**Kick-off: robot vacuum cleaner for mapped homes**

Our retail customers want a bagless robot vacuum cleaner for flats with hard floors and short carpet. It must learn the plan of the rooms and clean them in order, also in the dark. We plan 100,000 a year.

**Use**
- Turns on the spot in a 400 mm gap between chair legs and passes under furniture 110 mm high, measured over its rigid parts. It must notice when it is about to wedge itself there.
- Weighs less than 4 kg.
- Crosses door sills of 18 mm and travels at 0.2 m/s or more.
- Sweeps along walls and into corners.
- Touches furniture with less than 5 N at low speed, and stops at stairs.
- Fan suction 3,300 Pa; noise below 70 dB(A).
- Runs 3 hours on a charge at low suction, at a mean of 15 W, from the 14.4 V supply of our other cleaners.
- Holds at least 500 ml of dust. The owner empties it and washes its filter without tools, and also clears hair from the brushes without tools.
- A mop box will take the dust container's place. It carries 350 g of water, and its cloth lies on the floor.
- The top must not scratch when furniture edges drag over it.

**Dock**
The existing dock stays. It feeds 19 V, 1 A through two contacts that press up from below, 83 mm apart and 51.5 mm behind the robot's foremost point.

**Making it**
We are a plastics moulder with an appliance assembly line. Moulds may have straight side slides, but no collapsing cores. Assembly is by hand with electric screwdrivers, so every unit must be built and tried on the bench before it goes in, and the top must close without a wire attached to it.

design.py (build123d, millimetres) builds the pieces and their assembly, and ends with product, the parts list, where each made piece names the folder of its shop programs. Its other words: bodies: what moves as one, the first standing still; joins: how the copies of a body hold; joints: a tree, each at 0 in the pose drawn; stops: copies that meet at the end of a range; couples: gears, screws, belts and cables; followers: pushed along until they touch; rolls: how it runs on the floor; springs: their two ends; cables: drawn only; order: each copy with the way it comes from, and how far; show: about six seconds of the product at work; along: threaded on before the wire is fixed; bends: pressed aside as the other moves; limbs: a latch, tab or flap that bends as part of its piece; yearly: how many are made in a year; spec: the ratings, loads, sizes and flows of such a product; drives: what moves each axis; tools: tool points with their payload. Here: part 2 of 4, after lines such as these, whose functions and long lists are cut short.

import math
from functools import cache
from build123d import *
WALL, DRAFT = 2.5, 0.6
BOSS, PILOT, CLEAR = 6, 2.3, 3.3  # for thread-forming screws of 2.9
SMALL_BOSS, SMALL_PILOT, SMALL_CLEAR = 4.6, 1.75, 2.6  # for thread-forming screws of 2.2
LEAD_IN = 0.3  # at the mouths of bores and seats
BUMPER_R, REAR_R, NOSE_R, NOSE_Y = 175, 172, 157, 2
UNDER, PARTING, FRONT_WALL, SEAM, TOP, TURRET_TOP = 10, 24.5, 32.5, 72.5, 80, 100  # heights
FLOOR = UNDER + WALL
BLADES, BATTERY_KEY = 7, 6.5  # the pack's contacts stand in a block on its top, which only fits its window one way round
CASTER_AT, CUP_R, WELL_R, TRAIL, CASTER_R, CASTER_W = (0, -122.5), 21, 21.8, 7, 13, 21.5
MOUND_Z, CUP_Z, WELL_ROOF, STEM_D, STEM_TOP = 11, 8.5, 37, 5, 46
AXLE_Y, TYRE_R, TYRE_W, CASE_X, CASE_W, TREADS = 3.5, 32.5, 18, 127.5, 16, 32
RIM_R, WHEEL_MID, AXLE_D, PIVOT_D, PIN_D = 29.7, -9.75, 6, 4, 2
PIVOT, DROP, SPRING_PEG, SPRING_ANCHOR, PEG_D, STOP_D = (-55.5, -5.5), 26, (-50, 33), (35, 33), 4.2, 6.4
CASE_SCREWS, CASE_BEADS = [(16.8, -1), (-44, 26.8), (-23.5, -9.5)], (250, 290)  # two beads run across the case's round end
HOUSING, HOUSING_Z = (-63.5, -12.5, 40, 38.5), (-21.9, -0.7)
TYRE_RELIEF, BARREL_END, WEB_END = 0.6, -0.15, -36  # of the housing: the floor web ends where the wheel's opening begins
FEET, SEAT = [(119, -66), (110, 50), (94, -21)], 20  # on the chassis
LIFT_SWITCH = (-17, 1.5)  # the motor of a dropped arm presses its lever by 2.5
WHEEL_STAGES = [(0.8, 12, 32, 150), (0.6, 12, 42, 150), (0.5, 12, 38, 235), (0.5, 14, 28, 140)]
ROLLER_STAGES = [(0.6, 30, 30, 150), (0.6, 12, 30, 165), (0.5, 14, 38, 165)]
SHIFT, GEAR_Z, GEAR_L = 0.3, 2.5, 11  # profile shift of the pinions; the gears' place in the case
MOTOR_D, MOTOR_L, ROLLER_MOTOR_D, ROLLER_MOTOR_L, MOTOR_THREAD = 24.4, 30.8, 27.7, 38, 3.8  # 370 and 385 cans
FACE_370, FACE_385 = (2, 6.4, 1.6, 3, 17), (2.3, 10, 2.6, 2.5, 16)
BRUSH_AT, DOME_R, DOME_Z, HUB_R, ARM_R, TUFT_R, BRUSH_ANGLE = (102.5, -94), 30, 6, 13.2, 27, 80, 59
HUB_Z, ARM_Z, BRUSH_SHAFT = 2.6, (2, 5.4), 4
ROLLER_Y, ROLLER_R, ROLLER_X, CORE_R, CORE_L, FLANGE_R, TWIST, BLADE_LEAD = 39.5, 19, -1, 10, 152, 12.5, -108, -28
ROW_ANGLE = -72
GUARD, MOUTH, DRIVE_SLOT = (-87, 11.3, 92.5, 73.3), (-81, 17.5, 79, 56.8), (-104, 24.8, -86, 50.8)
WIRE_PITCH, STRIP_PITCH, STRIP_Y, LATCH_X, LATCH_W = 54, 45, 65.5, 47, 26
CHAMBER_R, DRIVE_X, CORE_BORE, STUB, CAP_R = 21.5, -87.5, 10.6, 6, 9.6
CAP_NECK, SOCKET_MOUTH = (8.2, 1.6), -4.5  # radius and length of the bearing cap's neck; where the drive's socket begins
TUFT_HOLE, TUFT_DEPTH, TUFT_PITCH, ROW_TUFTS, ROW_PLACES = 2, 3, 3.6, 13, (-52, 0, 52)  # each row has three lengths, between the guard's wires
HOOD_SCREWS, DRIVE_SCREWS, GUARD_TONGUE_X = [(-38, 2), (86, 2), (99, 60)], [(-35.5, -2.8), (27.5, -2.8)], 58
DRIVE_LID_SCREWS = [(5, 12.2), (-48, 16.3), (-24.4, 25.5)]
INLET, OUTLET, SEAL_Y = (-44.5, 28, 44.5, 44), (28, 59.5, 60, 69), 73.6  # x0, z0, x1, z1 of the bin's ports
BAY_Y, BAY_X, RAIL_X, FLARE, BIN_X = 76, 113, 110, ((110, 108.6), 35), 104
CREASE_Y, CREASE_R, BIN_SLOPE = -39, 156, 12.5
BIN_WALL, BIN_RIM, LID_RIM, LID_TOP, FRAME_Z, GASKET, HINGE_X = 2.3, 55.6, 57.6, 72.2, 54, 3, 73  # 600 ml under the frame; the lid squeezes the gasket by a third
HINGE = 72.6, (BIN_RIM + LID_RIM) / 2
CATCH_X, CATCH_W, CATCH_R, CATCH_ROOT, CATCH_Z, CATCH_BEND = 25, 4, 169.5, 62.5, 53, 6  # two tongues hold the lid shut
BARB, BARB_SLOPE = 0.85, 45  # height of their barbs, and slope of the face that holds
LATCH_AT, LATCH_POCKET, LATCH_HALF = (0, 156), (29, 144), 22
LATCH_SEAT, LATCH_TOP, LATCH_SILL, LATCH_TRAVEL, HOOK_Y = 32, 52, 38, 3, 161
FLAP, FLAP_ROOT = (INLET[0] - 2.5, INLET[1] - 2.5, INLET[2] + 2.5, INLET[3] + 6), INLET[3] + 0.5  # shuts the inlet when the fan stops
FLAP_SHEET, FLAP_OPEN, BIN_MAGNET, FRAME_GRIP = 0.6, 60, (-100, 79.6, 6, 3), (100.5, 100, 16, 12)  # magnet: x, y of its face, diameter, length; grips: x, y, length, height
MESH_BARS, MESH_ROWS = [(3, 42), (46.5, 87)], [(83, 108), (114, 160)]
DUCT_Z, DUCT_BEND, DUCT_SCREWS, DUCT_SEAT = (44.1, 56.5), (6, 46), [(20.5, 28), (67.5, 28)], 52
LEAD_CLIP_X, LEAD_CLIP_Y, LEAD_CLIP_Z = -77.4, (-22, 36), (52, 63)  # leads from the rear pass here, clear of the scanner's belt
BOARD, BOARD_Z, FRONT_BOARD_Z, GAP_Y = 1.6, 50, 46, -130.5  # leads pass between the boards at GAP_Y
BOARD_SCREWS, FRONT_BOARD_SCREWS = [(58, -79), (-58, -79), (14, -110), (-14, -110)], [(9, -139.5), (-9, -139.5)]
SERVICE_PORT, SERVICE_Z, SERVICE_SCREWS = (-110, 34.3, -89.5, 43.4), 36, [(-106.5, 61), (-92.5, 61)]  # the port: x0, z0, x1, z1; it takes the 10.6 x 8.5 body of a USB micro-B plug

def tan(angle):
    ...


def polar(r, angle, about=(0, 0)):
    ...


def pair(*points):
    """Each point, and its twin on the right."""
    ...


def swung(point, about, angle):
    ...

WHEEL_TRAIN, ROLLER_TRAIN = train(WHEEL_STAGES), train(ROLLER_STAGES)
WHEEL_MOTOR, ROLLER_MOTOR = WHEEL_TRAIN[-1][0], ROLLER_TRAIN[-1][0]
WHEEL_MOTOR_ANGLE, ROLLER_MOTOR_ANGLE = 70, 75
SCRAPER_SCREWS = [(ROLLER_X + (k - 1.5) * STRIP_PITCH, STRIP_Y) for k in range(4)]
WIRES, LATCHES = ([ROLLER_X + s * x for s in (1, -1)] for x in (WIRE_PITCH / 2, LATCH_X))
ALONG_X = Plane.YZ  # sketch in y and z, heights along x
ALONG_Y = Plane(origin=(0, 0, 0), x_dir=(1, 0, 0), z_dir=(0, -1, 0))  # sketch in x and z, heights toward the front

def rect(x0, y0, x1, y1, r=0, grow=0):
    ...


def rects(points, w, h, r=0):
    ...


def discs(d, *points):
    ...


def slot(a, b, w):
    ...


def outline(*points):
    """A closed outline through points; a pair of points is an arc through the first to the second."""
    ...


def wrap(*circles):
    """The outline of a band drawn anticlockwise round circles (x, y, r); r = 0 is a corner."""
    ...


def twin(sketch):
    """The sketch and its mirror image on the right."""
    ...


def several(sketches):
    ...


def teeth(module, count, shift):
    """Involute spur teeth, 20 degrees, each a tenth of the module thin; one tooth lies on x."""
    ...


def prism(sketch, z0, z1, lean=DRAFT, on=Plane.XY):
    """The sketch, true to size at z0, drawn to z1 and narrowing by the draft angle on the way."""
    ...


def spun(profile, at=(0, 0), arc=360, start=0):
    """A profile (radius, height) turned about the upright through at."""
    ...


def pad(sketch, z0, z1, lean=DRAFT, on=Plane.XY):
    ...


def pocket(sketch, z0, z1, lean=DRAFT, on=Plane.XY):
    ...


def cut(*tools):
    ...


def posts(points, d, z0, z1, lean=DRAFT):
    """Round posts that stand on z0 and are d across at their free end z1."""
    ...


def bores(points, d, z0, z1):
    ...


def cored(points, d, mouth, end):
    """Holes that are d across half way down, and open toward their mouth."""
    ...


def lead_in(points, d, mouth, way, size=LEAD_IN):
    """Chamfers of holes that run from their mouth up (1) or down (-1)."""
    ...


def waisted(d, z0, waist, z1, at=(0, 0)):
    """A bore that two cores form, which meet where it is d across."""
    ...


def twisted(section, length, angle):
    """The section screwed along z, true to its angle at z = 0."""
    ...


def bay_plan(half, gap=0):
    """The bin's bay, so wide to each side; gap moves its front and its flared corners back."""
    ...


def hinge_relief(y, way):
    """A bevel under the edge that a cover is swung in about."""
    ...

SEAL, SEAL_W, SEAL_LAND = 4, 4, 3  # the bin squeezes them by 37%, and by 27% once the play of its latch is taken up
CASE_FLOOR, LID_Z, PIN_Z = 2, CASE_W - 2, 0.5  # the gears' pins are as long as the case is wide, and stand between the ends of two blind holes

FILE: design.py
GEAR_BORE, SHAFT_FLAT = PIN_D + 0.15, 0.4  # the motors' shafts have a flat so deep; all gears and journals are greased
GATE_HUB, SPIGOT_END = 7.4, LID_Z + 0.6  # both keep the mark of the gate clear of the case


def pinion_of(stage):
    return teeth(stage[0], stage[1], SHIFT)


def wheel_of(stage):
    return teeth(stage[0], stage[2], -SHIFT)


def tip(stage):
    return stage[0] * (stage[2] / 2 + 1 - SHIFT)


def web(stage, z0, z1, hub):
    """Cores a wheel out from one face, between its hub and its rim."""
    pocket(discs(2 * tip(stage) - 9 * stage[0]) - discs(hub), z0, z1, 1)


def shaft_flat(face, tight=0):
    return rect(face[0] / 2 - SHAFT_FLAT - tight, -2, 2, 2)


def motor_pinion(stage, face):
    with BuildPart() as part:
        pad(pinion_of(stage), 0, 4, 0)
        cut(prism(discs(face[0] - 0.06) - shaft_flat(face, 0.03), 0, 4, 0), lead_in([(0, 0)], face[0], 0, 1))
    return part.part


def make_motor_pinion():
    return motor_pinion(WHEEL_STAGES[3], FACE_370)


def make_roller_pinion():
    return motor_pinion(ROLLER_STAGES[2], FACE_385)


def gear_mouth():
    return lead_in([(0, 0)], GEAR_BORE, 0, 1)


def make_first_gear():
    with BuildPart() as part:
        add(posts([(0, 0)], GATE_HUB, 1, 0))
        pad(wheel_of(WHEEL_STAGES[3]), 0.6, 3.8, 0)
        pad(pinion_of(WHEEL_STAGES[2]), 3.8, GEAR_L, 0)
        cut(waisted(GEAR_BORE - 0.04, 0, GEAR_L / 2, GEAR_L), gear_mouth())
    return part.part


def make_second_gear():
    with BuildPart() as part:
        pad(pinion_of(WHEEL_STAGES[1]), 0, 4.8, 0)
        pad(wheel_of(WHEEL_STAGES[2]), 4.8, 8.2, 0)
        add(posts([(0, 0)], GATE_HUB, 8, GEAR_L))
        cut(bores([(0, 0)], GEAR_BORE, 0, GEAR_L), gear_mouth())
    return part.part


def make_third_gear():
    with BuildPart() as part:
        pad(wheel_of(WHEEL_STAGES[1]), 0, 4.2, 0)
        pad(pinion_of(WHEEL_STAGES[0]), 4.2, GEAR_L, 0)
        web(WHEEL_STAGES[1], 0, 2, 5)
        cut(bores([(0, 0)], GEAR_BORE, 0, GEAR_L), gear_mouth())
    return part.part


OUTPUT_Z, BUSH = 4.8, (6, 9, 4)  # the output gear stops on the axle's collar; sintered bush of the axle's outer end
BUSH_Z = CASE_W + 0.4 - BUSH[2]


def make_output_gear():
    with BuildPart() as part:
        pad(wheel_of(WHEEL_STAGES[0]), OUTPUT_Z, GEAR_L - 0.2, 0)
        web(WHEEL_STAGES[0], OUTPUT_Z, 6.6, 11)
        web(WHEEL_STAGES[0], GEAR_L - 0.2, 9, 11)
        cut(bores([(0, 0)], 13, BUSH_Z - GEAR_Z - 0.3, GEAR_L), bores([(0, 0)], AXLE_D - 0.08, 0, GEAR_L), lead_in([(0, 0)], AXLE_D, OUTPUT_Z, 1))
    return part.part


def make_idler_gear():
    with BuildPart() as part:
        add(posts([(0, 0)], 5, 7, 0))
        pad(wheel_of(ROLLER_STAGES[1]), 6.8, GEAR_L - 0.4, 0)
        add(posts([(0, 0)], GATE_HUB, 10, GEAR_L))
        web(ROLLER_STAGES[1], 6.8, 8.6, 5.2)
        cut(bores([(0, 0)], GEAR_BORE, 0, GEAR_L), gear_mouth())
    return part.part


SOCKET_D, SPIGOT_D, SPIGOT_ROOT, SPIGOT_BOSS = 11.4, 4, 9.6, 7.4


def make_roller_drive_gear():
    with BuildPart() as part:
        pad(pinion_of(ROLLER_STAGES[0]), GEAR_Z + 6.8, GEAR_Z + GEAR_L - 0.4, 0)
        # Journal with the roller's socket, a thrust collar, and a spigot that runs in the lid's boss, under the teeth
        add(spun(outline((0, SOCKET_MOUTH), (SOCKET_D / 2 - LEAD_IN, SOCKET_MOUTH), (SOCKET_D / 2, SOCKET_MOUTH + LEAD_IN), (SOCKET_D / 2, CASE_FLOOR + 0.2), (SOCKET_D / 2 + 0.9, CASE_FLOOR + 0.2), (SOCKET_D / 2 + 1, 10), (0, 10))))
        pocket(discs(SPIGOT_BOSS + 1), SPIGOT_ROOT, CASE_W, -1)
        add(spun(outline((0, SPIGOT_ROOT), (SPIGOT_D / 2, SPIGOT_ROOT), (SPIGOT_D / 2, SPIGOT_END - LEAD_IN), (SPIGOT_D / 2 - LEAD_IN, SPIGOT_END), (0, SPIGOT_END))))
        pocket(rects([(0, 0)], STUB + 0.95, STUB + 0.95, 0.6), SOCKET_MOUTH, SPIGOT_ROOT - 2.2)
    return part.part


# ---------------------------------------------------------------- gear cases
def motor_screws(centre, angle, face=FACE_370):
    return [polar(s * face[4] / 2, angle, centre) for s in (1, -1)]


def wheel_case_plan(grow):
    axle, third, second, _, motor = (centre for centre, _ in WHEEL_TRAIN)
    upper, lower = motor_screws(motor, WHEEL_MOTOR_ANGLE)
    return wrap(*[(*at, r + grow) for at, r in ((axle, 14.3), (third, 13.9), (second, 10.8), (upper, 3.5), (motor, 5.3), (lower, 3.5))])


def roller_case_plan(grow):
    axle, idler, _, motor = (centre for centre, _ in ROLLER_TRAIN)
    upper, lower = motor_screws(motor, ROLLER_MOTOR_ANGLE, FACE_385)
    return wrap(*[(*at, r + grow) for at, r in ((axle, 10.5), (idler, 10.3), (upper, 4.1), (motor, 5.5), (lower, 4))])


def with_bosses(plan, screws):
    return plan(1.8) + discs(5.6, *screws)


def gear_tray(plan, screws, shafts, angle, face):
    """Floor, wall, pin seats and screw bosses of a gear case, and the holes for its motor, whose bearing boss is its pilot."""
    pins, motor = [centre for centre, _ in shafts[1:-1]], shafts[-1][0]
    pad(with_bosses(plan, screws), 0, LID_Z, 0.8)
    pocket(plan(0), CASE_FLOOR, LID_Z, -0.5)
    add([bores(pins, 4.6, 1, GEAR_Z - 0.1), bores(screws, 3.8, LID_Z, LID_Z + 0.7)])
    cut(bores(pins, PIN_D - 0.02, PIN_Z, GEAR_Z), lead_in(pins, PIN_D, GEAR_Z - 0.1, -1, 0.2), cored(screws, SMALL_PILOT, CASE_W, 6),
        bores([motor], face[1] + 0.05, -1, CASE_FLOOR), lead_in([motor], face[1] + 0.05, 0, 1), bores(motor_screws(motor, angle, face), face[3] + 0.4, -1, CASE_FLOOR))


def gear_lid(plan, screws, shafts):
    pins = [centre for centre, _ in shafts[1:-1]]
    pad(with_bosses(plan, screws), LID_Z, CASE_W, 0)
    add([bores(pins, 4.6, GEAR_Z + GEAR_L + 0.15, LID_Z), bores(pins, 4.6, CASE_W, CASE_W + PIN_Z + 0.9)])
    cut(bores(pins, PIN_D + 0.08, 12, CASE_W + PIN_Z + 0.2), lead_in(pins, PIN_D + 0.08, GEAR_Z + GEAR_L + 0.15, 1, 0.5), bores(screws, SMALL_CLEAR, LID_Z, CASE_W), bores(screws, 3.95, LID_Z, LID_Z + 0.8))


def handed(side):
    if side < 0:
        mirror(about=Plane.XY, mode=Mode.REPLACE)


BEARING = 6, 13, 5  # 686
PIVOT_BOSS = 7


def spring_peg(at, root):
    """A bead at its end keeps the spring's hook on."""
    r = PEG_D / 2
    return spun(outline((0, root), (r + (11 - root) * tan(0.5), root), (r - 0.02, 11.1), (r + 0.2, 11.4), (r - 0.3, 12.2), (0, 12.2)), at)


def gear_case(side):
    with BuildPart() as part:
        # Lugs for the pivot and the spring
        lower = motor_screws(WHEEL_MOTOR, WHEEL_MOTOR_ANGLE)[1]
        pad(wrap((*PIVOT, 4), (-36, 2, 4), (*lower, 4.6)) + wrap((*SPRING_PEG, 3.6), (-46, 18, 3.4), (-39, 23, 4)), 0, 3, 0)
        add([posts([PIVOT], 8.6, 0, PIVOT_BOSS), prism(slot(PIVOT, lower, 2.6) + slot(PIVOT, (-37, 2.4), 2.2), 0, PIVOT_BOSS), spring_peg(SPRING_PEG, 0), posts([SPRING_PEG], STOP_D, 0, -6),
             prism(slot(SPRING_PEG, CASE_SCREWS[1], 2.2), 0, 4.8)])
        pad(discs(2.2, *[polar(15.8, a) for a in CASE_BEADS]), 0, LID_Z, 0.8)
        gear_tray(wheel_case_plan, CASE_SCREWS, WHEEL_TRAIN, WHEEL_MOTOR_ANGLE, FACE_370)
        add(posts([(0, 0)], BEARING[1] + 4, 0, -BEARING[2]))
        cut(cored([(0, 0)], BEARING[1] - 0.04, -BEARING[2], 0), bores([(0, 0)], 10.6, 0, CASE_FLOOR), cored([PIVOT], PIVOT_D - 0.04, PIVOT_BOSS, 0),
            lead_in([(0, 0)], BEARING[1], -BEARING[2], 1), lead_in([PIVOT], PIVOT_D, PIVOT_BOSS, -1))
        handed(side)
    return part.part


def gear_case_lid(side):
    with BuildPart() as part:
        gear_lid(wheel_case_plan, CASE_SCREWS, WHEEL_TRAIN)
        add([posts([(0, 0)], BUSH[1] + 3.2, CASE_W - 1, CASE_W + 1.7), posts([(0, 0)], BUSH[1] + 3.2, CASE_W - 1, BUSH_Z)])
        cut(cored([(0, 0)], BUSH[1] - 0.06, BUSH_Z, BUSH_Z + BUSH[2]), lead_in([(0, 0)], BUSH[1], BUSH_Z, 1))
        handed(side)
    return part.part


def make_left_gear_case():
    return gear_case(1)


def make_right_gear_case():
    return gear_case(-1)


def make_left_gear_case_lid():
    return gear_case_lid(1)


def make_right_gear_case_lid():
    return gear_case_lid(-1)


def make_roller_gear_case():
    with BuildPart() as part:
        pad(wrap((*DRIVE_SCREWS[0], 3.4), (-24, 6, 4), (-38, 8, 3.4)) + wrap((*DRIVE_SCREWS[1], 3.4), (7, 6, 3), (7, -3, 2.7)), 0, CASE_FLOOR, 0)
        gear_tray(roller_case_plan, DRIVE_LID_SCREWS, ROLLER_TRAIN, ROLLER_MOTOR_ANGLE, FACE_385)
        add(posts([(0, 0)], SOCKET_D + 3.4, 0, SOCKET_MOUTH))
        cut(waisted(SOCKET_D + 0.25, SOCKET_MOUTH, -0.5, CASE_FLOOR), bores(DRIVE_SCREWS, SMALL_CLEAR, 0, CASE_FLOOR))
        handed(-1)
    return part.part


def make_roller_gear_lid():
    with BuildPart() as part:
        gear_lid(roller_case_plan, DRIVE_LID_SCREWS, ROLLER_TRAIN)
        add(posts([(0, 0)], SPIGOT_BOSS, LID_Z, SPIGOT_ROOT + 0.15))
        cut(cored([(0, 0)], SPIGOT_D + 0.2, SPIGOT_ROOT, LID_Z + 1.1), lead_in([(0, 0)], SPIGOT_D + 0.2, SPIGOT_ROOT + 0.15, 1))
        handed(-1)
    return part.part


# ---------------------------------------------------------------- wheels
DROPPED_PEG, DROPPED_MOTOR, DROPPED_AXLE = (swung(at, PIVOT, -DROP) for at in (SPRING_PEG, WHEEL_MOTOR, (0, 0)))
ON_FEET = Plane(origin=(0, 0, 0), x_dir=(1, 0, 0), z_dir=(0, 1, 0))  # sketch in x and -z, heights along y
FOOT_HOLES = [(y - AXLE_Y, CASE_X - x) for x, y in FEET]
FOOT, GUSSET = 3.5, 11
SWITCH_HOLES = [(LIFT_SWITCH[0] - 1.5, LIFT_SWITCH[1] + s * 3.25) for s in (1, -1)]


def wheel_housing(side):
    x0, y0, x1, y1 = HOUSING
    back, rim = HOUSING_Z
    with BuildPart() as part:
        pad(rect(x0, y0 - 12, x1, y1, 6), back, rim)
        # Feet: one at each end, with a gusset, and one behind the plate
        for x, z in FOOT_HOLES[:2]:
            pad(rect(x + math.copysign(4.5, x), y0 - 1, x - math.copysign(7.5, x), y0 + FOOT + 0.1), back, 3 - z, 0.5)
            end = x0 + 1 if x < 0 else x1 - 1
            pad(outline((end, y0), (x + math.copysign(4, x), y0), (x + math.copysign(4, x), y0 + FOOT), (end, y0 + GUSSET)), back, back + 1.4, 0)
        x, z = FOOT_HOLES[2]
        pad(rect(x - 4.5, y0 - 1, x + 4.5, y0 + FOOT + 0.1), back, -z - 4.5, 0.5)
        pocket(rect(x0 + 2, y0 - 10, x1 - 2, y1 - 2, 4), back + 2, rim, -0.5)
        pocket(slot((0, 0), DROPPED_AXLE, 2 * TYRE_R + 2), back + 2 - TYRE_RELIEF, back + 2.2, -45)
        # A floor web, tied to the pivot's barrel and running on behind the plate to the third foot, keeps the arm square against the spring's pull
        pad(rect(x0 + 1, y0 - 1, WEB_END, y0 + 2) + rect(PIVOT[0] - 0.9, y0, PIVOT[0] + 0.9, PIVOT[1]), back + 1, rim, 0.5)
        add(prism(rect(x0, y0 - 1, x, y0 + 2), back, -z - 4, 0.5) & prism(outline((PIVOT[0], -back), (x - 3, z + 4), (x, z + 4), (x, -back)), y0 - 1, y0 + 3, 0, ON_FEET))
        # Barrel of the pivot, stops of the arm, anchor of the spring and pegs of the lift switch
        up, down = SPRING_PEG[0] - STOP_D / 2 - 0.1, DROPPED_PEG[0] + STOP_D / 2 + 0.1
        add([posts([PIVOT], 8.2, back + 1, BARREL_END), prism(rect(x0 + 1, PIVOT[1] - 0.9, PIVOT[0], PIVOT[1] + 0.9), back + 1, rim - 1, 0.5),
             prism(rect(up - 2.6, SPRING_PEG[1] - 4, up, y1 - 1), rim, back + 1, -0.5), prism(rect(down, DROPPED_PEG[1] - 2.5, down + 2.2, y1 - 1), rim, back + 1, -0.5),
             spring_peg(SPRING_ANCHOR, back + 1), prism(rect(SPRING_ANCHOR[0], SPRING_ANCHOR[1] - 1, x1 - 1, SPRING_ANCHOR[1] + 1), back + 1, CASE_W / 2 - 3.5, 0.5),
             posts(SWITCH_HOLES, 1.85, back, back - 5.6, 0.5)])
        cut(prism(slot(WHEEL_MOTOR, DROPPED_MOTOR, MOTOR_D + 2.6), back - 0.5, back + 2.5, 0), bores([PIVOT], PIVOT_D + 0.1, back, 0), lead_in([PIVOT], PIVOT_D + 0.1, BARREL_END, -1),
            prism(rect(-90, y0 - 20, 60, y0), -50, 20, 0), prism(discs(CLEAR, *FOOT_HOLES), y0 - 1, y0 + 4, 0, ON_FEET))
        handed(side)
    return part.part


def make_left_wheel_housing():
    return wheel_housing(1)


def make_right_wheel_housing():
    return wheel_housing(-1)


def rim_line():
    """The wheel's rim, crowned so that it keys the tyre."""
    return [(RIM_R - 0.3, -TYRE_W / 2), (RIM_R, 0), (RIM_R - 0.3, TYRE_W / 2)]


HUB_END, AXLE_END_D = -BEARING[2] - WHEEL_MID, 5.4  # the axle's knurled end passes through its bearing


def make_wheel_hub():
    half = TYRE_W / 2
    with BuildPart() as part:
        add(spun(outline((0, -half), *rim_line(), (RIM_R - 1.9, half), (RIM_R - 2.2, 2 - half), (5.4, 2 - half), (5.2, HUB_END - 1), (4, HUB_END - 1), (4, HUB_END), (0, HUB_END))))
        with BuildSketch(mode=Mode.PRIVATE) as ribs:
            with PolarLocations((RIM_R + 3) / 2, 6):
                Rectangle(RIM_R - 5, 1.4)
        pad(ribs.sketch, 1 - half, HUB_END - 2)
        cut(waisted(AXLE_END_D - 0.09, -half, 0, HUB_END), lead_in([(0, 0)], AXLE_END_D, HUB_END, -1))
    return part.part


def make_tyre():
    half, groove = TYRE_W / 2, 0.45
    zigzag = [(-half - 1, 1.6), (-4.6, -1.3), (-3.6, -1.3), (0, 1.5), (3.6, -1.3), (4.6, -1.3), (half + 1, 1.6)]
    tread = outline(*[(along - groove, across) for across, along in zigzag], *[(along + groove, across) for across, along in zigzag[::-1]])
    with BuildPart() as part:
        add(spun(outline(*rim_line(), (TYRE_R - 0.7, half), ((TYRE_R, 0), (TYRE_R - 0.7, -half))), start=180 / TREADS))
        with PolarLocations(0, TREADS):
            cut(prism(tread, TYRE_R - 1.1, TYRE_R + 1, 0, ALONG_X))
        # Two fine grooves part the chevrons from the shoulder blocks
        cut(*[spun(outline((TYRE_R - 0.5, z), (TYRE_R + 0.1, z - 0.5), (TYRE_R + 0.1, z + 0.5)), start=180 / TREADS) for z in (4.1, -4.1)])
    return part.part


AXLE_Z = WHEEL_MID - TYRE_W / 2 + 2, CASE_W
AXLE_COLLAR = GEAR_Z + OUTPUT_Z
AXLE_PROFILE = [(0, AXLE_Z[0]), (AXLE_END_D / 2 - 0.4, AXLE_Z[0]), (AXLE_END_D / 2, AXLE_Z[0] + 0.7), (AXLE_END_D / 2, -BEARING[2]), (AXLE_D / 2, 0.5 - BEARING[2]), (AXLE_D / 2, 0),
                (3.8, 0), (3.8, AXLE_COLLAR), (AXLE_D / 2, AXLE_COLLAR), (AXLE_D / 2, AXLE_Z[1] - 0.5), (AXLE_D / 2 - 0.3, AXLE_Z[1]), (0, AXLE_Z[1])]
CLIP_GROOVE, CLIP = 3.2, 0.6  # DIN 6799
PIVOT_CLIP = HOUSING_Z[0] - 0.15 - CLIP
PIVOT_PROFILE = [(0, PIVOT_CLIP - 1.8), (PIVOT_D / 2 - 0.3, PIVOT_CLIP - 1.8), (PIVOT_D / 2, PIVOT_CLIP - 1.3), (PIVOT_D / 2, PIVOT_BOSS), (3.2, PIVOT_BOSS), (3.2, PIVOT_BOSS + 1), (2.9, PIVOT_BOSS + 1.3), (0, PIVOT_BOSS + 1.3)]
STEM_Z, STEM_END = CASTER_R * 2 + 2.6, STEM_TOP + 2.5
STEM_PROFILE = [(0, STEM_Z), (STEM_D / 2 - 0.3, STEM_Z), (STEM_D / 2, STEM_Z + 0.5), (STEM_D / 2, WELL_ROOF - 1.6), (4.2, WELL_ROOF - 1.6), (4.2, WELL_ROOF - 0.05), (STEM_D / 2, WELL_ROOF - 0.05),
                (STEM_D / 2, STEM_END - 0.5), (STEM_D / 2 - 0.3, STEM_END), (0, STEM_END)]
STEM_GROOVE = 4, STEM_TOP, 1.4  # diameter, place and width; its O-ring of 4 x 1 seals nothing: it springs out over the bore and keeps the caster in until a hand pulls it


def headed(profile, groove=None, at=0, width=0):
    with BuildPart() as part:
        add(spun(outline(*profile)))
        if groove:
            pocket(discs(12) - discs(groove), at, at + width + 0.05, 0)
    return part.part


def make_wheel_axle():
    return headed(AXLE_PROFILE)


def make_pivot_pin():
    return headed(PIVOT_PROFILE, CLIP_GROOVE, PIVOT_CLIP, CLIP)


# ---------------------------------------------------------------- caster
def make_caster_stem():
    return headed(STEM_PROFILE, *STEM_GROOVE)


CUP_TOP, CASTER_AXLE = 28, (3, 30)
NIB_GAP, NIB_L = 2.85, 1  # the axle clicks past a pair of short nibs at the inner end of each seat


def caster_arch(grow):
    r, half = CASTER_R + 0.9 + grow, CASTER_W / 2 + 0.5 + grow
    side = prism(wrap((TRAIL, CASTER_R, r), (TRAIL - r - 0.2, 0, 0), (TRAIL + r + 0.2, 0, 0)), -20, 20, 0, ALONG_X)
    return side & prism(rect(-half, -20, half, 40), CUP_Z, 40) + prism(rect(-half, -20, half, 40), CUP_Z, 1, 0)


def axle_seat(gap):
    """Section of the axle's seat: a funnel narrows to the gap and opens into the round bed."""
    r, half, z = CASTER_AXLE[0] / 2, gap / 2, CASTER_R
    lip = z - math.sqrt(r ** 2 - half ** 2)
    return outline((TRAIL - r - 0.3, CUP_Z), (TRAIL - half, lip), ((TRAIL, z + r), (TRAIL + half, lip)), (TRAIL + r + 0.3, CUP_Z))


def make_caster_cup():
    d, length = CASTER_AXLE
    with BuildPart() as part:
        body = spun(outline((0, CUP_Z), (CUP_R - 2.8, CUP_Z), ((CUP_R - 1, CUP_Z + 0.8), (CUP_R - 0.2, CUP_Z + 2.6)), (CUP_R, CUP_TOP), (0, CUP_TOP)), start=-90)
        add(body)
        # Cored from above round the roller's arch and the seats of its axle
        seats = prism(rects([(0, TRAIL)], length + 4, d + 4), CUP_Z, CASTER_R + 3.3, 1)
        cut(spun(outline((0, CUP_Z + 2), (CUP_R - 3, CUP_Z + 2), (CUP_R - 2, CUP_Z + 3), (CUP_R - 1.6, CUP_TOP), (0, CUP_TOP)), start=-90) - seats - caster_arch(1.7))
        add([caster_arch(1.7) & prism(discs(2 * CUP_R - 3.3), CUP_TOP, 32), posts([(0, 0)], 9.4, 22, WELL_ROOF - 1.6)])
        nibs = CASTER_W / 2 + 0.5 + NIB_L
        beds = [prism(axle_seat(NIB_GAP), -nibs, nibs, 0, ALONG_X), *[prism(axle_seat(d), side * nibs, side * (length / 2 + 0.2), 0, ALONG_X) for side in (1, -1)]]
        pocket(rect(-CASTER_W / 2 - 3.6, TRAIL - 12, CASTER_W / 2 + 3.6, TRAIL + 9, 5), CUP_Z, CUP_Z + 0.8, 40)  # dished round the roller
        cut(caster_arch(0), prism(rect(-CASTER_W / 2 - 0.5, TRAIL + 5, CASTER_W / 2 + 0.5, 30), CUP_Z, 21), *beds, bores([(0, 0)], STEM_D - 0.08, STEM_Z - 0.4, WELL_ROOF))
    return part.part


def make_caster_roller():
    half, end = CASTER_W / 2, CASTER_R - 2.3
    with BuildPart() as part:
        add(spun(outline((0, -half), (end, -half), ((CASTER_R, 0), (end, half)), (0, half))))
        for way in (1, -1):
            pocket(discs(2 * end - 2.6) - discs(6.4), way * half, way * 1.1)
        cut(waisted(CASTER_AXLE[0] + 0.15, -half, 0, half))
    return part.part


# ---------------------------------------------------------------- side brushes
ARMS, HUB_FACE, TUFT_ROOT, TUFT_DIP = 3, HUB_Z + 1.8, 20, 7
HUB_TOP, HUB_CATCH = 12, 10.9


def radial(sketch):
    with BuildSketch() as pattern:
        with PolarLocations(0, ARMS):
            add(sketch)
    return pattern.sketch


def arm_notches():
    return radial(outline((8.4, -3), (HUB_R + 1, -4.6), (HUB_R + 1, 4.6), (8.4, 3)))


def make_side_brush_hub():
    half = BRUSH_SHAFT / 2 + 0.05
    with BuildPart() as part:
        add(spun(outline((0, HUB_Z), (HUB_R - 1.2, HUB_Z), ((HUB_R - 0.4, HUB_Z + 0.5), (HUB_R, HUB_FACE)), (4.5, HUB_FACE), (4.3, HUB_TOP), (0, HUB_TOP))))
        cut(prism(arm_notches(), HUB_Z - 1, HUB_FACE, 0), prism(rects([(0, 0)], 2 * half, 2 * half), HUB_TOP, HUB_Z, -0.5), prism(rects([(0, 0)], 6, 6), HUB_Z, HUB_Z + 1.2, 0))
        # Two fingers click into notches of the shaft
        pocket(rects([(0, s * (half - 0.4)) for s in (1, -1)], 6.6, 0.8), HUB_TOP, HUB_Z, -0.5)
        pocket(rects(pair((4.75, 0)), 3, 8), HUB_FACE + 0.2, HUB_TOP, -0.5)
        barb = outline((half + 0.2, HUB_CATCH - 0.3), (half - 0.4, HUB_CATCH + 0.1), (half - 0.4, HUB_CATCH + 0.3), (half + 0.2, HUB_TOP))
        pad(twin(barb), 0.9 - half, half - 0.9, 0, ALONG_Y)
    return part.part


TUFT_Z, TUFT_HALF = 3.7, 0.7  # height of a tuft's root, and half its thickness
TUFT_RISE = TUFT_Z + TUFT_ROOT * math.sin(math.radians(TUFT_DIP))
TUFTS = [Rot(0, 0, 360 * k / ARMS) * Pos(0, 0, TUFT_RISE) * Rot(0, TUFT_DIP, 0) for k in range(ARMS)]


def tuft(bent):
    """A bundle of nylon filaments along x, fanning out from its root: straight as it is moulded in, with its tip 4 under the floor, or as the floor bends it."""
    locks, split, root, spread = 7, 46, 1.3, 6.4
    across = lambda r, k: (root + (spread - root) * (r - ARM_R) / (TUFT_R - ARM_R)) * (2 * k / locks - 1)
    tips = [p for k in range(locks) for p in ((TUFT_R - k % 2, across(TUFT_R, k + 0.18)), (TUFT_R - k % 2, across(TUFT_R, k + 0.82)), (split + 8 * (k % 2), across(split + 8 * (k % 2), k + 1)))]
    plan, start = outline((TUFT_ROOT, root), (TUFT_ROOT, -root), (ARM_R + 1, -root), *tips[:-1], (ARM_R + 1, root)), ARM_R + 2
    radius = (TUFT_RISE - start * math.sin(math.radians(TUFT_DIP)) - TUFT_HALF - 0.01) / (1 - math.cos(math.radians(TUFT_DIP)))
    bow = lambda off, share: polar(radius + off, share * TUFT_DIP - 90, (start, radius))
    low, high = ([(0, -off), bow(off, 0), bow(off, 0.5), bow(off, 1), polar(30, TUFT_DIP, bow(off, 1))] for off in (TUFT_HALF, -TUFT_HALF))
    with BuildPart() as part:
        if bent:
            add(prism(plan, -1, 8, 0) & prism(outline(*low[:2], tuple(low[2:4]), low[4], high[4], high[3], (high[2], high[1]), high[0]), -10, 10, 0, ALONG_Y))
        else:
            pad(plan, -TUFT_HALF, TUFT_HALF, 0)
    return part.part


def make_tuft():
    return tuft(True)


def make_side_brush_arms():
    low, high = ARM_Z[0] - 0.4, ARM_Z[1] - 0.4
    with BuildPart() as part:
        pad(discs(2 * HUB_R - 1) - discs(10.4), HUB_FACE, HUB_FACE + 2, 0)
        pad(arm_notches() & discs(2 * HUB_R - 1), HUB_FACE, HUB_Z, 0)
        arm = radial(outline((9.5, -3.1), (17, -3.1), (ARM_R, -2.6), (ARM_R, 2.6), (17, 3.1), (9.5, 3.1)))
        add([prism(arm, HUB_FACE, low, 2), prism(arm, HUB_FACE, high, 2)])
        cut(*[place * tuft(False) for place in TUFTS])
    return part.part


# ---------------------------------------------------------------- main roller, drawn along z from its middle
ROWS, RIDGES, BLADE_FOOT = 3, (22, 46, 70), (11, 1.2)  # the foot: degrees to each side, and thickness
KEY_ANGLES = {way: ROW_ANGLE + way * TWIST / 2 + 90 for way in (1, -1)}  # the keyways lie between the rows


def along_row(z):
    return Pos(0, 0, z) * Rot(0, 0, TWIST * z / CORE_L)


ROW_LENGTHS = [Rot(0, 0, ROW_ANGLE + 360 * k / ROWS) * along_row(z) for k in range(ROWS) for z in ROW_PLACES]
TUFT_PLACES = [along_row(TUFT_PITCH * (k - (ROW_TUFTS - 1) / 2)) for k in range(ROW_TUFTS)]


def core_skin():
    """The core's outside: a cylinder with spiral ridges."""
    ridge = lambda a: outline(polar(CORE_R - 0.2, a - 10.8), (polar(CORE_R + 0.7, a), polar(CORE_R - 0.2, a + 10.8)), polar(CORE_R - 1, a))
    with BuildPart() as part:
        Cylinder(CORE_R, CORE_L)
        add([twisted(ridge(ROW_ANGLE + 360 * k / ROWS + a), CORE_L, TWIST) for k in range(ROWS) for a in RIDGES])
    return part.part

def core_blank():
    with BuildPart() as part:
        add(core_skin())
        for way in (1, -1):
            pocket(discs(CORE_BORE + 1.4), way * CORE_L / 2, way * 1, 0.5)
            pocket(Rot(0, 0, KEY_ANGLES[way]) * rects([(0, 0)], CORE_BORE + 3.4, 2.4), way * CORE_L / 2, way * (CORE_L / 2 - 8), 0.5)  # keyways
    return part.part


def make_roller_core():
    r, bottom = TUFT_HOLE / 2, CORE_R - TUFT_DEPTH
    hole = Rot(0, 90, 0) * spun(outline((0, bottom - r / tan(59)), (r, bottom), (r, CORE_R + 1), (0, CORE_R + 1)))
    with BuildPart() as part:
        add(core_blank())
        cut(*[length * place * hole for length in ROW_LENGTHS for place in TUFT_PLACES])
    return part.part


WIRE_GAPS = [s * WIRE_PITCH / 2 for s in (1, -1)]


def make_bristle_row():
    root, r = CORE_R - TUFT_DEPTH, TUFT_HOLE / 2 + 0.02
    with BuildPart() as part:
        bunch = Rot(0, 90, 0) * spun(outline((0, root), (r, root), (r, CORE_R), (TUFT_PITCH / 2 + 0.2, ROLLER_R - 0.1), (0, ROLLER_R - 0.1)))
        add([place * bunch for place in TUFT_PLACES])
    return part.part


def make_roller_blade():
    """Moulded onto the core; its edge wipes the floor."""
    (half, foot), r0, tip_r = BLADE_FOOT, CORE_R + 0.005, ROLLER_R - 0.01
    r1 = CORE_R + foot
    section = outline(polar(r0, -half), polar(r1 - 0.3, -half), (r1, -0.7), (tip_r, -0.5), (tip_r, 0.5), (r1, 0.7), polar(r1 - 0.3, half), polar(r0, half), ((r0, 0), polar(r0, -half)))
    with BuildPart() as part:
        add(twisted(section, CORE_L - 1, TWIST * (CORE_L - 1) / CORE_L))
        cut(*[prism(discs(44) - discs(2 * r1 + 1), z - 1.7, z + 1.7, 0) for z in WIRE_GAPS])
    return part.part


CAP_FLANGE, CAP_PLUG, STUB_NECK, STUB_END, ROLLER_TILT = 2.2, 10, 10.8, 13.5, 7


def roller_cap(key):
    """Flange and keyed plug; z = 0 is the core's end, and the plug points down."""
    add(spun(outline((0, CAP_FLANGE), (FLANGE_R - 0.6, CAP_FLANGE), (FLANGE_R, CAP_FLANGE - 0.6), (FLANGE_R, 0), (0, 0))))
    pad(discs(CORE_BORE + 1.46), 0, -CAP_PLUG, 0.5)
    pad(Rot(0, 0, key) * rects([(0, 0)], CORE_BORE + 3.1, 2.2), 0, -7, 0.5)
    pocket(discs(CORE_BORE - 2), -CAP_PLUG, 0)


def make_roller_drive_cap():
    with BuildPart() as part:
        roller_cap(-KEY_ANGLES[-1])
        # The stub drives over 4.8 of its square; its tip tapers, so that the roller can be tilted out
        pad(rects([(0, 0)], STUB + 0.4, STUB + 0.4, 0.8), CAP_FLANGE, STUB_NECK)
        pad(rects([(0, 0)], STUB + 0.21, STUB + 0.21, 0.7), STUB_NECK, STUB_END, ROLLER_TILT)
        pocket(discs(3.2), 0, STUB_NECK)
    return part.part


IDLE_X = MOUTH[2] + 0.3


def make_roller_idle_cap():
    shoulder = IDLE_X - ROLLER_X - CORE_L / 2
    with BuildPart() as part:
        roller_cap(KEY_ANGLES[1])
        add(spun(outline((0, CAP_FLANGE), (4, CAP_FLANGE), (4, shoulder), (BEARING[0] / 2 + 0.02, shoulder), (BEARING[0] / 2 + 0.02, shoulder + BEARING[2] - 0.4), (2.6, shoulder + BEARING[2]), (0, shoulder + BEARING[2]))))
        pocket(discs(3), 0, shoulder + 3)
    return part.part


BEARING_CAP_L, GATE_DIMPLE = 7.2, 0.4


def make_bearing_cap():
    with BuildPart() as part:
        # Its shoulder lies behind a lip of the housing, and takes the spiral's thrust
        add([prism(discs(2 * CAP_R), CAP_NECK[1], BEARING_CAP_L), prism(discs(2 * CAP_NECK[0]), CAP_NECK[1], 0)])
        cut(cored([(0, 0)], BEARING[1] - 0.04, 0, BEARING[2]), lead_in([(0, 0)], BEARING[1], 0, 1), bores([(0, 0)], 10.6, 0, BEARING[2] + 0.6))
        pocket(discs(5), BEARING_CAP_L, BEARING_CAP_L - GATE_DIMPLE, 30)  # keeps the mark of the gate clear of the housing
    return part.part


# ---------------------------------------------------------------- roller housing and guard
def arch(r, x0, x1, bottom=FLOOR):
    """A vault over the roller's axis, open below, between two ends that lean in."""
    vault = prism(wrap((ROLLER_Y, ROLLER_R, r), (ROLLER_Y - r - 0.2, bottom - 1, 0), (ROLLER_Y + r + 0.2, bottom - 1, 0)), -110, 110, 0, ALONG_X)
    return vault & prism(rect(x0, 0, x1, 80), bottom, 50)


def suction_way(grow=0):
    return prism(rect(*INLET, 1, grow), -SEAL_Y - 0.01, -ROLLER_Y - 3, DRAFT, ALONG_Y)


DRIVE_HOLES = [(ROLLER_Y + u, ROLLER_R + v) for u, v in DRIVE_SCREWS]
SEAT_END = IDLE_X + BEARING_CAP_L + 0.4


def make_roller_housing():
    x0, x1, top = MOUTH[0], MOUTH[2], FLOOR + 2
    with BuildPart() as part:
        flange = rect(DRIVE_X, 7, 96, GUARD[3] - 0.6, 2) + discs(11.4, *HOOD_SCREWS) + rect(DRIVE_X, 1.5, DRIVE_X + 9, 9)
        flange -= rect(-72, ROLLER_Y + CHAMBER_R + 1, 70, 80) + rects(pair((GUARD_TONGUE_X, 7)), 14, 17.2)
        pad(flange, FLOOR, top, 0)
        add([arch(CHAMBER_R + 2, x0 - 2.2, x1 + 2.2), arch(CAP_R + 2.1, x1, SEAT_END + 2), posts(HOOD_SCREWS, 11, FLOOR, SEAT + 2),
             prism(rect(*INLET, 3, SEAL_LAND), -SEAL_Y, -ROLLER_Y, -DRAFT, ALONG_Y) & prism(rect(-60, ROLLER_Y, 60, 90), ROLLER_R, 50), posts(DUCT_SCREWS, BOSS, 36, DUCT_SEAT)])
        # Clip for the leads from the rear
        crown, clip = ROLLER_R + CHAMBER_R, (LEAD_CLIP_X, LEAD_CLIP_Y[1])
        add([prism(rects([(clip[0] + s * 2.9, clip[1]) for s in (1, -1)], 1.4, 6), LEAD_CLIP_Z[1], crown - 0.5, -0.5), prism(rects([clip], 6, 5.6), crown + 2.3, crown - 0.5, -0.5)])
        # Bosses for the gear case
        for y, z in DRIVE_HOLES:
            add(prism(wrap((y, z, 2.5), (y - 2.6, FLOOR + 0.5, 0), (y + 2.6, FLOOR + 0.5, 0)), DRIVE_X, DRIVE_X + 7, 0, ALONG_X))
        cut(arch(CHAMBER_R, x0, x1, FLOOR - 0.5), arch(CAP_R + 0.1, IDLE_X + CAP_NECK[1] - 0.35, SEAT_END, FLOOR - 0.5), arch(CAP_NECK[0] + 0.3, x1 - 2, x1 + 3, FLOOR - 0.5),
            arch(SOCKET_D / 2 + 2, DRIVE_X - 1, x0 + 2, FLOOR - 0.5), suction_way(),
            posts(HOOD_SCREWS, BOSS + 0.4, FLOOR - 1, SEAT), bores(HOOD_SCREWS, CLEAR, SEAT, SEAT + 2), cored(DUCT_SCREWS, PILOT, DUCT_SEAT, 41.5),
            prism(discs(SMALL_PILOT, *DRIVE_HOLES), DRIVE_X, DRIVE_X + 5.6, 0, ALONG_X))
    return part.part


WIRE_D, WIRE_Z, WIRE_BEND = 1, (FLOOR - 0.7, 6.3), 3
WIRE_PATH = [(GUARD[1] + 1.5, WIRE_Z[0]), (MOUTH[1] + 0.2, WIRE_Z[0]), (MOUTH[1] + 5.4, WIRE_Z[1]), (MOUTH[3] - 5.4, WIRE_Z[1]), (MOUTH[3] - 0.2, WIRE_Z[0]), (MOUTH[3] + 5.5, WIRE_Z[0])]
LATCH_Y, SCRAPER_X = 68, (MOUTH[0] + 0.3, MOUTH[2] - 0.3)


def humps(grow):
    """Rounds under the roller's two ends."""
    end = lambda x0, x1: prism(discs(2 * (CAP_R + 2 + grow), (ROLLER_Y, ROLLER_R)), x0, x1, 0, ALONG_X) & prism(rect(x0, 20, x1, 60), FLOOR + (grow < 0), 5, 0)
    return [end(GUARD[0] + 0.3 - (grow < 0), MOUTH[0] + (grow < 0)), end(MOUTH[2] - (grow < 0), SEAT_END + 1.9 + grow)]


def make_roller_guard():
    rear = GUARD[3] - 0.3
    with BuildPart() as part:
        pad(rect(*GUARD, 2.3, -0.3) - rect(*MOUTH, 1) - rects([(x, LATCH_Y + 5) for x in LATCHES], LATCH_W + 1.6, 10), UNDER, FLOOR, 0)
        add(humps(0))
        # Two sprung latches with finger lips, tongues at the front, and bosses for the scraper's strip
        y, top = LATCH_Y, 21
        bow = outline((y - 1.2, UNDER), (y, UNDER), (y + 0.2, top), ((y + 1.9, top + 1.7), (y + 3.6, top)), (y + 3.8, 8.4), (rear, 8.4), (rear - 0.2, top), ((y + 1.9, top + 2.9), (y - 1, top)))
        barb = outline((rear - 0.5, FLOOR + 0.9), (rear + 0.95, FLOOR + 0.9), (rear + 0.95, FLOOR + 1.4), (rear - 0.5, FLOOR + 4.5))
        for x in LATCHES:
            latch = prism(bow, x - LATCH_W, x + LATCH_W, 0, ALONG_X) + [prism(barb, x + s * 11, x + s * LATCH_W, 0, ALONG_X) for s in (1, -1)]
            add([latch & prism(rects([(x, y)], LATCH_W, 20), 8, 30, 3), prism(rect(x - 10.5, rear - 0.6, x + 10.5, rear + 2.6), 8.4, 9.7, 0)])
        add([prism(rects(pair((GUARD_TONGUE_X, GUARD[1] + 1.3)), 12, 2), FLOOR, FLOOR + 0.2, 0), prism(rects(pair((GUARD_TONGUE_X, GUARD[1])), 12, 4.6), FLOOR + 0.2, FLOOR + 1.7, 0),
             posts(SCRAPER_SCREWS, SMALL_BOSS - 0.2, FLOOR - 1, 16.5)])
        cut(*humps(-1.9), hinge_relief(GUARD[1] + 0.3, -1), prism(outline((MOUTH[3] - 1, UNDER), (MOUTH[3] + 0.3, UNDER + 0.6), (MOUTH[3] + 2, FLOOR), (MOUTH[3] - 1, FLOOR)), MOUTH[0] + 1, MOUTH[2] - 1, 0, ALONG_X),
            cored(SCRAPER_SCREWS, SMALL_PILOT, 16.5, UNDER), prism(rects([(x, 38) for x in WIRES], WIRE_D + 0.04, 51), WIRE_Z[0] - WIRE_D / 2, FLOOR, 0))
    return part.part


def make_guard_wire():
    with BuildPart() as part:
        with BuildLine(Plane.YZ) as path:
            FilletPolyline(*WIRE_PATH, radius=WIRE_BEND)
        with BuildSketch(Plane(origin=(0, *WIRE_PATH[0]), z_dir=(0, 1, 0))):
            Circle(WIRE_D / 2)
        sweep(path=path.line)
    return part.part


SCRAPER_FOOT = 1.2
SCRAPER = [(62, UNDER), (56.6, UNDER), (52.1, 0.5), (53.1, 0), (57.3, UNDER - SCRAPER_FOOT), (62, UNDER - SCRAPER_FOOT)]


def make_scraper():
    with BuildPart() as part:
        pad(outline(*SCRAPER), *SCRAPER_X, 0, ALONG_X)
    return part.part


STRIP_SEAT = UNDER - 1.5


def make_scraper_strip():
    rear, grip = GUARD[3] - 0.3, UNDER - SCRAPER_FOOT + 0.12
    with BuildPart() as part:
        section = outline((57.5, grip), (57.5, grip - 1.2), (61, grip - 1.3), ((62.3, 7), (63.6, 6.6)), (rear, 6.9), (rear, UNDER), (62.2, UNDER), (62.2, grip))
        pad(section, GUARD[0] + 0.5, SEAT_END + 1.9, 0, ALONG_X)
        pad(rect(GUARD[0] + 0.5, 57.5, SCRAPER_X[0] - 0.1, 63) + rect(SCRAPER_X[1] + 0.1, 57.5, SEAT_END + 1.9, 63), grip, UNDER, 0)  # end stops
        cut(prism(rects([(x, LATCH_Y + 6) for x in LATCHES], LATCH_W + 1.6, 10), 5, 11, 0), bores(SCRAPER_SCREWS, SMALL_CLEAR, 5, 11), bores(SCRAPER_SCREWS, 4.8, 5, STRIP_SEAT))
    return part.part


# ---------------------------------------------------------------- bin
BIN_GAP = 0.25


def bin_plan(inset=0):
    return bay_plan(BAY_X - inset, BIN_GAP + inset - 0.25) & discs(2 * (REAR_R - inset))


def bin_body(inset, top=BIN_RIM):
    """The bin's outside, or a skin so far inside it."""
    z, far = UNDER + inset, 230
    below = spun(outline((0, 0), (0, z), (CREASE_R, z), (far, z + (far - CREASE_R) * tan(BIN_SLOPE)), (far, 0)), (0, CREASE_Y), start=-90)
    x = BIN_X - inset
    steps = twin(outline((x - 1.5, 70), (x - 1.5, BAY_Y + 1), (x, BAY_Y + 5), (x + 0.7, 103.5 + inset / 2), (x + 5.4, FLARE[0][1] + inset + 0.3), (BAY_X + 2, FLARE[0][1] + inset + 4.2), (BAY_X + 2, 70)))
    return prism(bin_plan(inset - (top - BIN_RIM) * tan(0.5)), top, 5, 0.5) - below - prism(steps, PARTING + 0.05 + inset, 1, -DRAFT)


def latch_pocket(grow):
    half, y = LATCH_POCKET
    return wrap((half - 5, y + 4, 4 + grow), (half + 3 + grow, 180, 0), (-half - 3 - grow, 180, 0), (5 - half, y + 4, 4 + grow))


def dust_plan(inset):
    """The bin's outline without the latch's pocket."""
    return bin_plan(inset) - latch_pocket(inset - 1.2)


def latch_wall():
    return latch_pocket(BIN_WALL - 1.2) - latch_pocket(-1.2)


def catch_windows(z0, z1, grow=0):
    """Openings in the rear wall, behind the lid's tongues."""
    return [prism(rect(x - CATCH_W / 2 - 0.4, z0, x + CATCH_W / 2 + 0.4, z1, grow=grow), -164, -175, -DRAFT, ALONG_Y) for x in (CATCH_X, -CATCH_X)]


def knuckle(spans, rim, z):
    """Hinge eyes on the front wall, with gussets that run from its rim up or down to z."""
    (y, axis), wall = HINGE, BAY_Y + 1
    ring = [(y, axis, 2.9), (wall, z, 0), (wall, rim, 0)]
    section = wrap(*(ring if z < axis else ring[::-1])) - rect(BAY_Y - 0.25, rim, 80, 2 * axis - z)
    return [prism(section, side * (HINGE_X + a), side * (HINGE_X + b), 0, ALONG_X) for a, b in spans for side in (1, -1)]


def hinge_bores(d):
    return [prism(discs(d, HINGE), side * (HINGE_X - 8), side * (HINGE_X + 8), 0, ALONG_X) for side in (1, -1)]


def port(sizes):
    return prism(rect(*sizes, 1), -BAY_Y + 2, -BAY_Y - 3.2, 0, ALONG_Y)


BIN_GATE = (0, 113)


def make_bin():
    with BuildPart() as part:
        add(bin_body(0))
        cut(bin_body(BIN_WALL, BIN_RIM + 1))
        # Wall round the latch, the seat of its spring, and a rebate in the rim for the filter frame
        inside = [prism(latch_wall(), BIN_RIM, 8, -0.5), posts([LATCH_AT], 13, 8, LATCH_SEAT)]
        add([several(inside) & bin_body(1), *knuckle([(-7, -4), (4, 7)], BIN_RIM, BIN_RIM - 7)])
        pocket(dust_plan(1.1), FRAME_Z, BIN_RIM + 1, 0)
        cut(port(INLET), *catch_windows(CATCH_Z - 4, CATCH_Z), *hinge_bores(PIN_D - 0.01), prism(rect(-15.4, 164, 15.4, 180), LATCH_SILL, BIN_RIM + 1, -DRAFT),
            posts([LATCH_AT], 9, 8, LATCH_SEAT - 2), bores([LATCH_AT], BOSS + 0.2, LATCH_SEAT - 3, LATCH_SEAT), prism(discs(6, BIN_GATE) - discs(3.4, BIN_GATE), 9, UNDER + 0.4, 0))
    return part.part


FILTERS = [0.3, 2, 5]  # mesh, sponge and HEPA filter
FRAME_TOP = BIN_RIM


def filter_plan(grow):
    return (rect(-89, MESH_ROWS[0][0] - 2, 89, 180, grow=grow) & discs(2 * (MESH_ROWS[1][1] + 2 + grow))) - rect(-38, 137, 38, 190, grow=-grow)


def make_filter_frame():
    windows = several([rect(s * x0, y0, s * x1, y1, 2) for x0, x1 in MESH_BARS for y0, y1 in MESH_ROWS for s in (1, -1)]) & filter_plan(-2.1)
    with BuildPart() as part:
        pad(dust_plan(1.35) - windows, FRAME_Z, FRAME_TOP, 0)
        pad(filter_plan(1.7) - filter_plan(0.2), FRAME_TOP, FRAME_TOP + sum(FILTERS) - 1, 0.5)
        # Two grips lift it out to empty the bin; a cradle holds the magnet, facing its sensor
        x, y, length, height = FRAME_GRIP
        pad(twin(slot((x, y - length / 2), (x, y + length / 2), 1.6)), FRAME_TOP, FRAME_TOP + height, 1)
        x, y, d, length = BIN_MAGNET
        add(prism(rect(x - d / 2 - 1.4, y, x + d / 2 + 1.4, y + length + 1.3) - rect(x - d / 2 - 0.02, y, x + d / 2 + 0.02, y + length), FRAME_TOP, FRAME_TOP + d - 1))
    return part.part


def make_inlet_flap():
    """Stuck to the inside of the front wall along its top; about 70 Pa draws it open."""
    x0, z0, x1, z1 = FLAP
    with BuildPart() as part:
        pad(rect(x0, z0 - BIN_RIM, x1, z1 - BIN_RIM, 2), 0, FLAP_SHEET, 0)
    return part.part


def make_lid_gasket():
    """Stuck on the filter frame, it covers the gap to the bin's rim and seals both to the lid."""
    with BuildPart() as part:
        pad(dust_plan(0.1) - dust_plan(3.1), 0, GASKET, 0)
    return part.part


def filter_layer(thickness):
    with BuildPart() as part:
        pad(filter_plan(0), 0, thickness, 0)
    return part.part


def make_sponge():
    return filter_layer(FILTERS[1])


LID_PORT = OUTLET[0], OUTLET[1] + 0.2, OUTLET[2], OUTLET[3] - 0.2


def finger_notch(grow=0, y1=180):
    return prism(rect(-15.6, 164, 15.6, y1, grow=grow), BIN_RIM - 1, LID_TOP - 4 + grow, 3)


def make_bin_lid():
    low, under, r = LID_RIM, LID_TOP - 2.1, CATCH_R
    with BuildPart() as part:
        pad(bin_plan(), low, LID_TOP, 0.5)
        pocket(bin_plan(BIN_WALL), low, under, 0.5)
        add(prism(latch_wall() & bin_plan(1), low, under + 0.5, -0.5))  # keeps the latch out of the air's way
        add([*knuckle([(-3.8, 3.8)], low, low + 7), prism(rects(pair((20, 110), (75, 110)), 1.3, 44), under + 0.5, FRAME_TOP + sum(FILTERS), 0.5)])
        # Behind the latch the wall lands on the bin, and is open for a finger; the roof guides the hook
        pad((bin_plan() - bin_plan(BIN_WALL)) & rect(-CATCH_X, 160, CATCH_X, 180), low, BIN_RIM + 0.05, 0)
        cut(port(LID_PORT), *hinge_bores(PIN_D + 0.2), prism(rect(-9, HOOK_Y - 3.35, 9, HOOK_Y + 2.4), under - 1, LID_TOP, 0), finger_notch(), *catch_windows(CATCH_Z, CATCH_ROOT))
        # The barbs slope both ways, so that a finger in the notch lifts the lid
        tip, crest = CATCH_Z - 3.5, CATCH_Z + 0.1 - BARB * tan(BARB_SLOPE)
        tongue = outline((r - 1.4, tip), (r - 0.4, tip), (r + BARB, crest - 0.55), (r + BARB, crest), (r, CATCH_Z + 0.1), (r, CATCH_ROOT), (r + 1, CATCH_ROOT), (r + 1, under + 0.5), (r - 1.7, under + 0.5))
        add(spun(tongue, arc=40, start=70) & prism(rects(pair((CATCH_X, r)), CATCH_W, 20), tip, LID_TOP, -0.5))
    return part.part


def make_bin_latch():
    x, y = LATCH_AT
    front, low = LATCH_POCKET[1] + 2.4, LATCH_SILL + LATCH_TRAVEL
    with BuildPart() as part:
        plan = lambda inset: (rect(-LATCH_HALF, front, LATCH_HALF, 190, 3, -inset) & discs(2 * (REAR_R - 2.6 - inset))) + (rect(-15, 160, 15, 190, grow=-inset) & discs(2 * (REAR_R - 0.2 - inset)))
        pad(plan(0), low, LATCH_TOP)
        pocket(plan(1.8), low, LATCH_TOP - 2)
        add([posts([LATCH_AT], BOSS - 0.5, LATCH_TOP - 1, LATCH_SEAT - 2, 0.5), prism(rects(pair((13.5, y)), 15, 1.2) + rect(-0.6, y + 6, 0.6, 170.5), LATCH_TOP - 1, low + 3)])
        # The hook, with its lead-in toward the front
        hook = outline((HOOK_Y - 3.3, LATCH_TOP - 1), (HOOK_Y + 0.2, LATCH_TOP - 1), (HOOK_Y, SEAM + 1.9), (HOOK_Y - 0.5, SEAM + 1.9), (HOOK_Y - 3.1, SEAM - 0.3))
        add(prism(hook, -9, 9, 0, ALONG_X) & prism(rect(-8, 150, 8, 170), LATCH_TOP - 1, TOP))
        cut(cored([LATCH_AT], PILOT, LATCH_SEAT - 2, LATCH_SEAT + 10))
    return part.part


# ---------------------------------------------------------------- boards
BOARD_OUTLINE = [(-74, -62), (-74, -106), (-46, -129), (46, -129), (74, -106), (74, -62)]
SERVICE_OUTLINE = [(-110.5, 71.8), (-110.5, 51.5), (-88.5, 51.5), (-88.5, 71.8)]
FRONT_BOARD_OUTLINE = [(-47, -132), (-47, -142.5), (-20, -150), (20, -150), (47, -142.5), (47, -132)]


# JST sockets: series, ways, pitch, length beyond the pins, width, height, height with the plug
CONNECTORS = {"2-way": ("PH", 2, 2, 3.9, 4.5, 6, 8), "4-way": ("PH", 4, 2, 3.9, 4.5, 6, 8), "5-way": ("PH", 5, 2, 3.9, 4.5, 6, 8), "7-way": ("PH", 7, 2, 3.9, 4.5, 6, 8),
              "Battery": ("XH", BLADES, 2.5, 4.9, 5.75, 7, 9.8), "Fan": ("XH", 6, 2.5, 4.9, 5.75, 7, 9.8)}
REAR_ROW, FRONT_ROW, SIDE_ROW = -66.5, -124.5, 69.5
# What it leads to: kind, place and angle
SOCKETS = {
    "battery": ("Battery", (-34, REAR_ROW), 0), "fan": ("Fan", (49.8, REAR_ROW), 0), "scanner": ("7-way", (20.5, REAR_ROW), 0), "roller": ("2-way", (-48.5, REAR_ROW), 0),
    "speaker": ("2-way", (-57, REAR_ROW), 0), "bin": ("4-way", (-67, REAR_ROW), 0), "pads": ("2-way", (-25, FRONT_ROW), 0), "front cliff": ("4-way", (24, FRONT_ROW), 0),
    "wall": ("4-way", (-50, -115), 0), "front board": ("7-way", (-13, FRONT_ROW), 0), "service board": ("5-way", (-59, -72.2), 0),
    **{f"{hand} {name}": (kind, (side * x, y), angle) for hand, side in (("left", 1), ("right", -1)) for name, kind, x, y, angle in (
        ("wheel", "7-way", SIDE_ROW, -82, 90), ("cliff", "4-way", SIDE_ROW, -98, 90), ("brush", "2-way", 62, -108, 0), ("fork", "4-way", 38, FRONT_ROW, 0))},
    "front lead": ("7-way", (22.5, -135.5), 0), "service lead": ("5-way", (-99.5, 55), 0),
}
SMALL_BOARDS = {"front lead": ("Front board-1", FRONT_BOARD_Z), "service lead": ("Service board-1", SERVICE_Z)}  # all other sockets stand on the main board


def make_main_board():
    with BuildPart() as part:
        pad(outline(*BOARD_OUTLINE) - discs(3.2, *BOARD_SCREWS), 0, BOARD, 0)
    return part.part


def make_service_board():
    with BuildPart() as part:
        pad(outline(*SERVICE_OUTLINE) - discs(2.4, *SERVICE_SCREWS), 0, BOARD, 0)
    return part.part


def make_front_board():
    with BuildPart() as part:
        pad(outline(*FRONT_BOARD_OUTLINE) - discs(2.4, *FRONT_BOARD_SCREWS), 0, BOARD, 0)
    return part.part


# ---------------------------------------------------------------- bought parts
def pan_screw(d, length, head, high, point):
    with BuildPart() as part:
        add(spun(outline((0, -length), (d / 2 - point[0], -length), (d / 2, point[1] - length), (d / 2, 0), (head / 2, 0), (head / 2, 0.5 * high), (0.32 * head, high), (0, high))))
        pocket(rects([(0, 0)], 0.5 * head, 0.12 * head) + rects([(0, 0)], 0.12 * head, 0.5 * head), high, 0.4 * high, 0)
    return part.part


def tapping_screw(d, length):
    return pan_screw(d, length, round(1.9 * d, 1), 0.83 * d, (0.4 * d, 0.8 * d))


def ring(bore, d, height):
    with BuildPart() as part:
        pad(discs(d) - discs(bore) if bore else discs(d), 0, height, 0)
    return part.part


def dowel(d, length):
    with BuildPart() as part:
        Cylinder(d / 2, length, align=(Align.CENTER, Align.CENTER, Align.MIN))
        chamfer(part.edges().filter_by(GeomType.CIRCLE), d / 10)
    return part.part


def o_ring(bore, cord):
    with BuildPart() as part:
        Torus((bore + cord) / 2, cord / 2)
    return part.part


def e_clip(groove, d, height):
    with BuildPart() as part:
        pad(discs(d) - discs(groove) - rect(0, -0.4 * groove, d, 0.4 * groove), 0, height, 0)
    return part.part


def motor_can(d, length, face=FACE_370):
    """A brushed motor's can behind its face, z = 0, with two tapped holes."""
    _, boss, high, thread, _ = face
    add(spun(outline((0, -length), (d / 2 - 0.6, -length), (d / 2, 0.6 - length), (d / 2, -0.8), (d / 2 - 0.8, 0), (boss / 2, 0), (boss / 2, high), (0, high))))
    cut(bores(motor_screws((0, 0), 0, face), thread, 0, -MOTOR_THREAD))
    pad(rects(pair((d / 2 - 4, 0)), 0.5, 2), -length, -length - 1.4, 0)
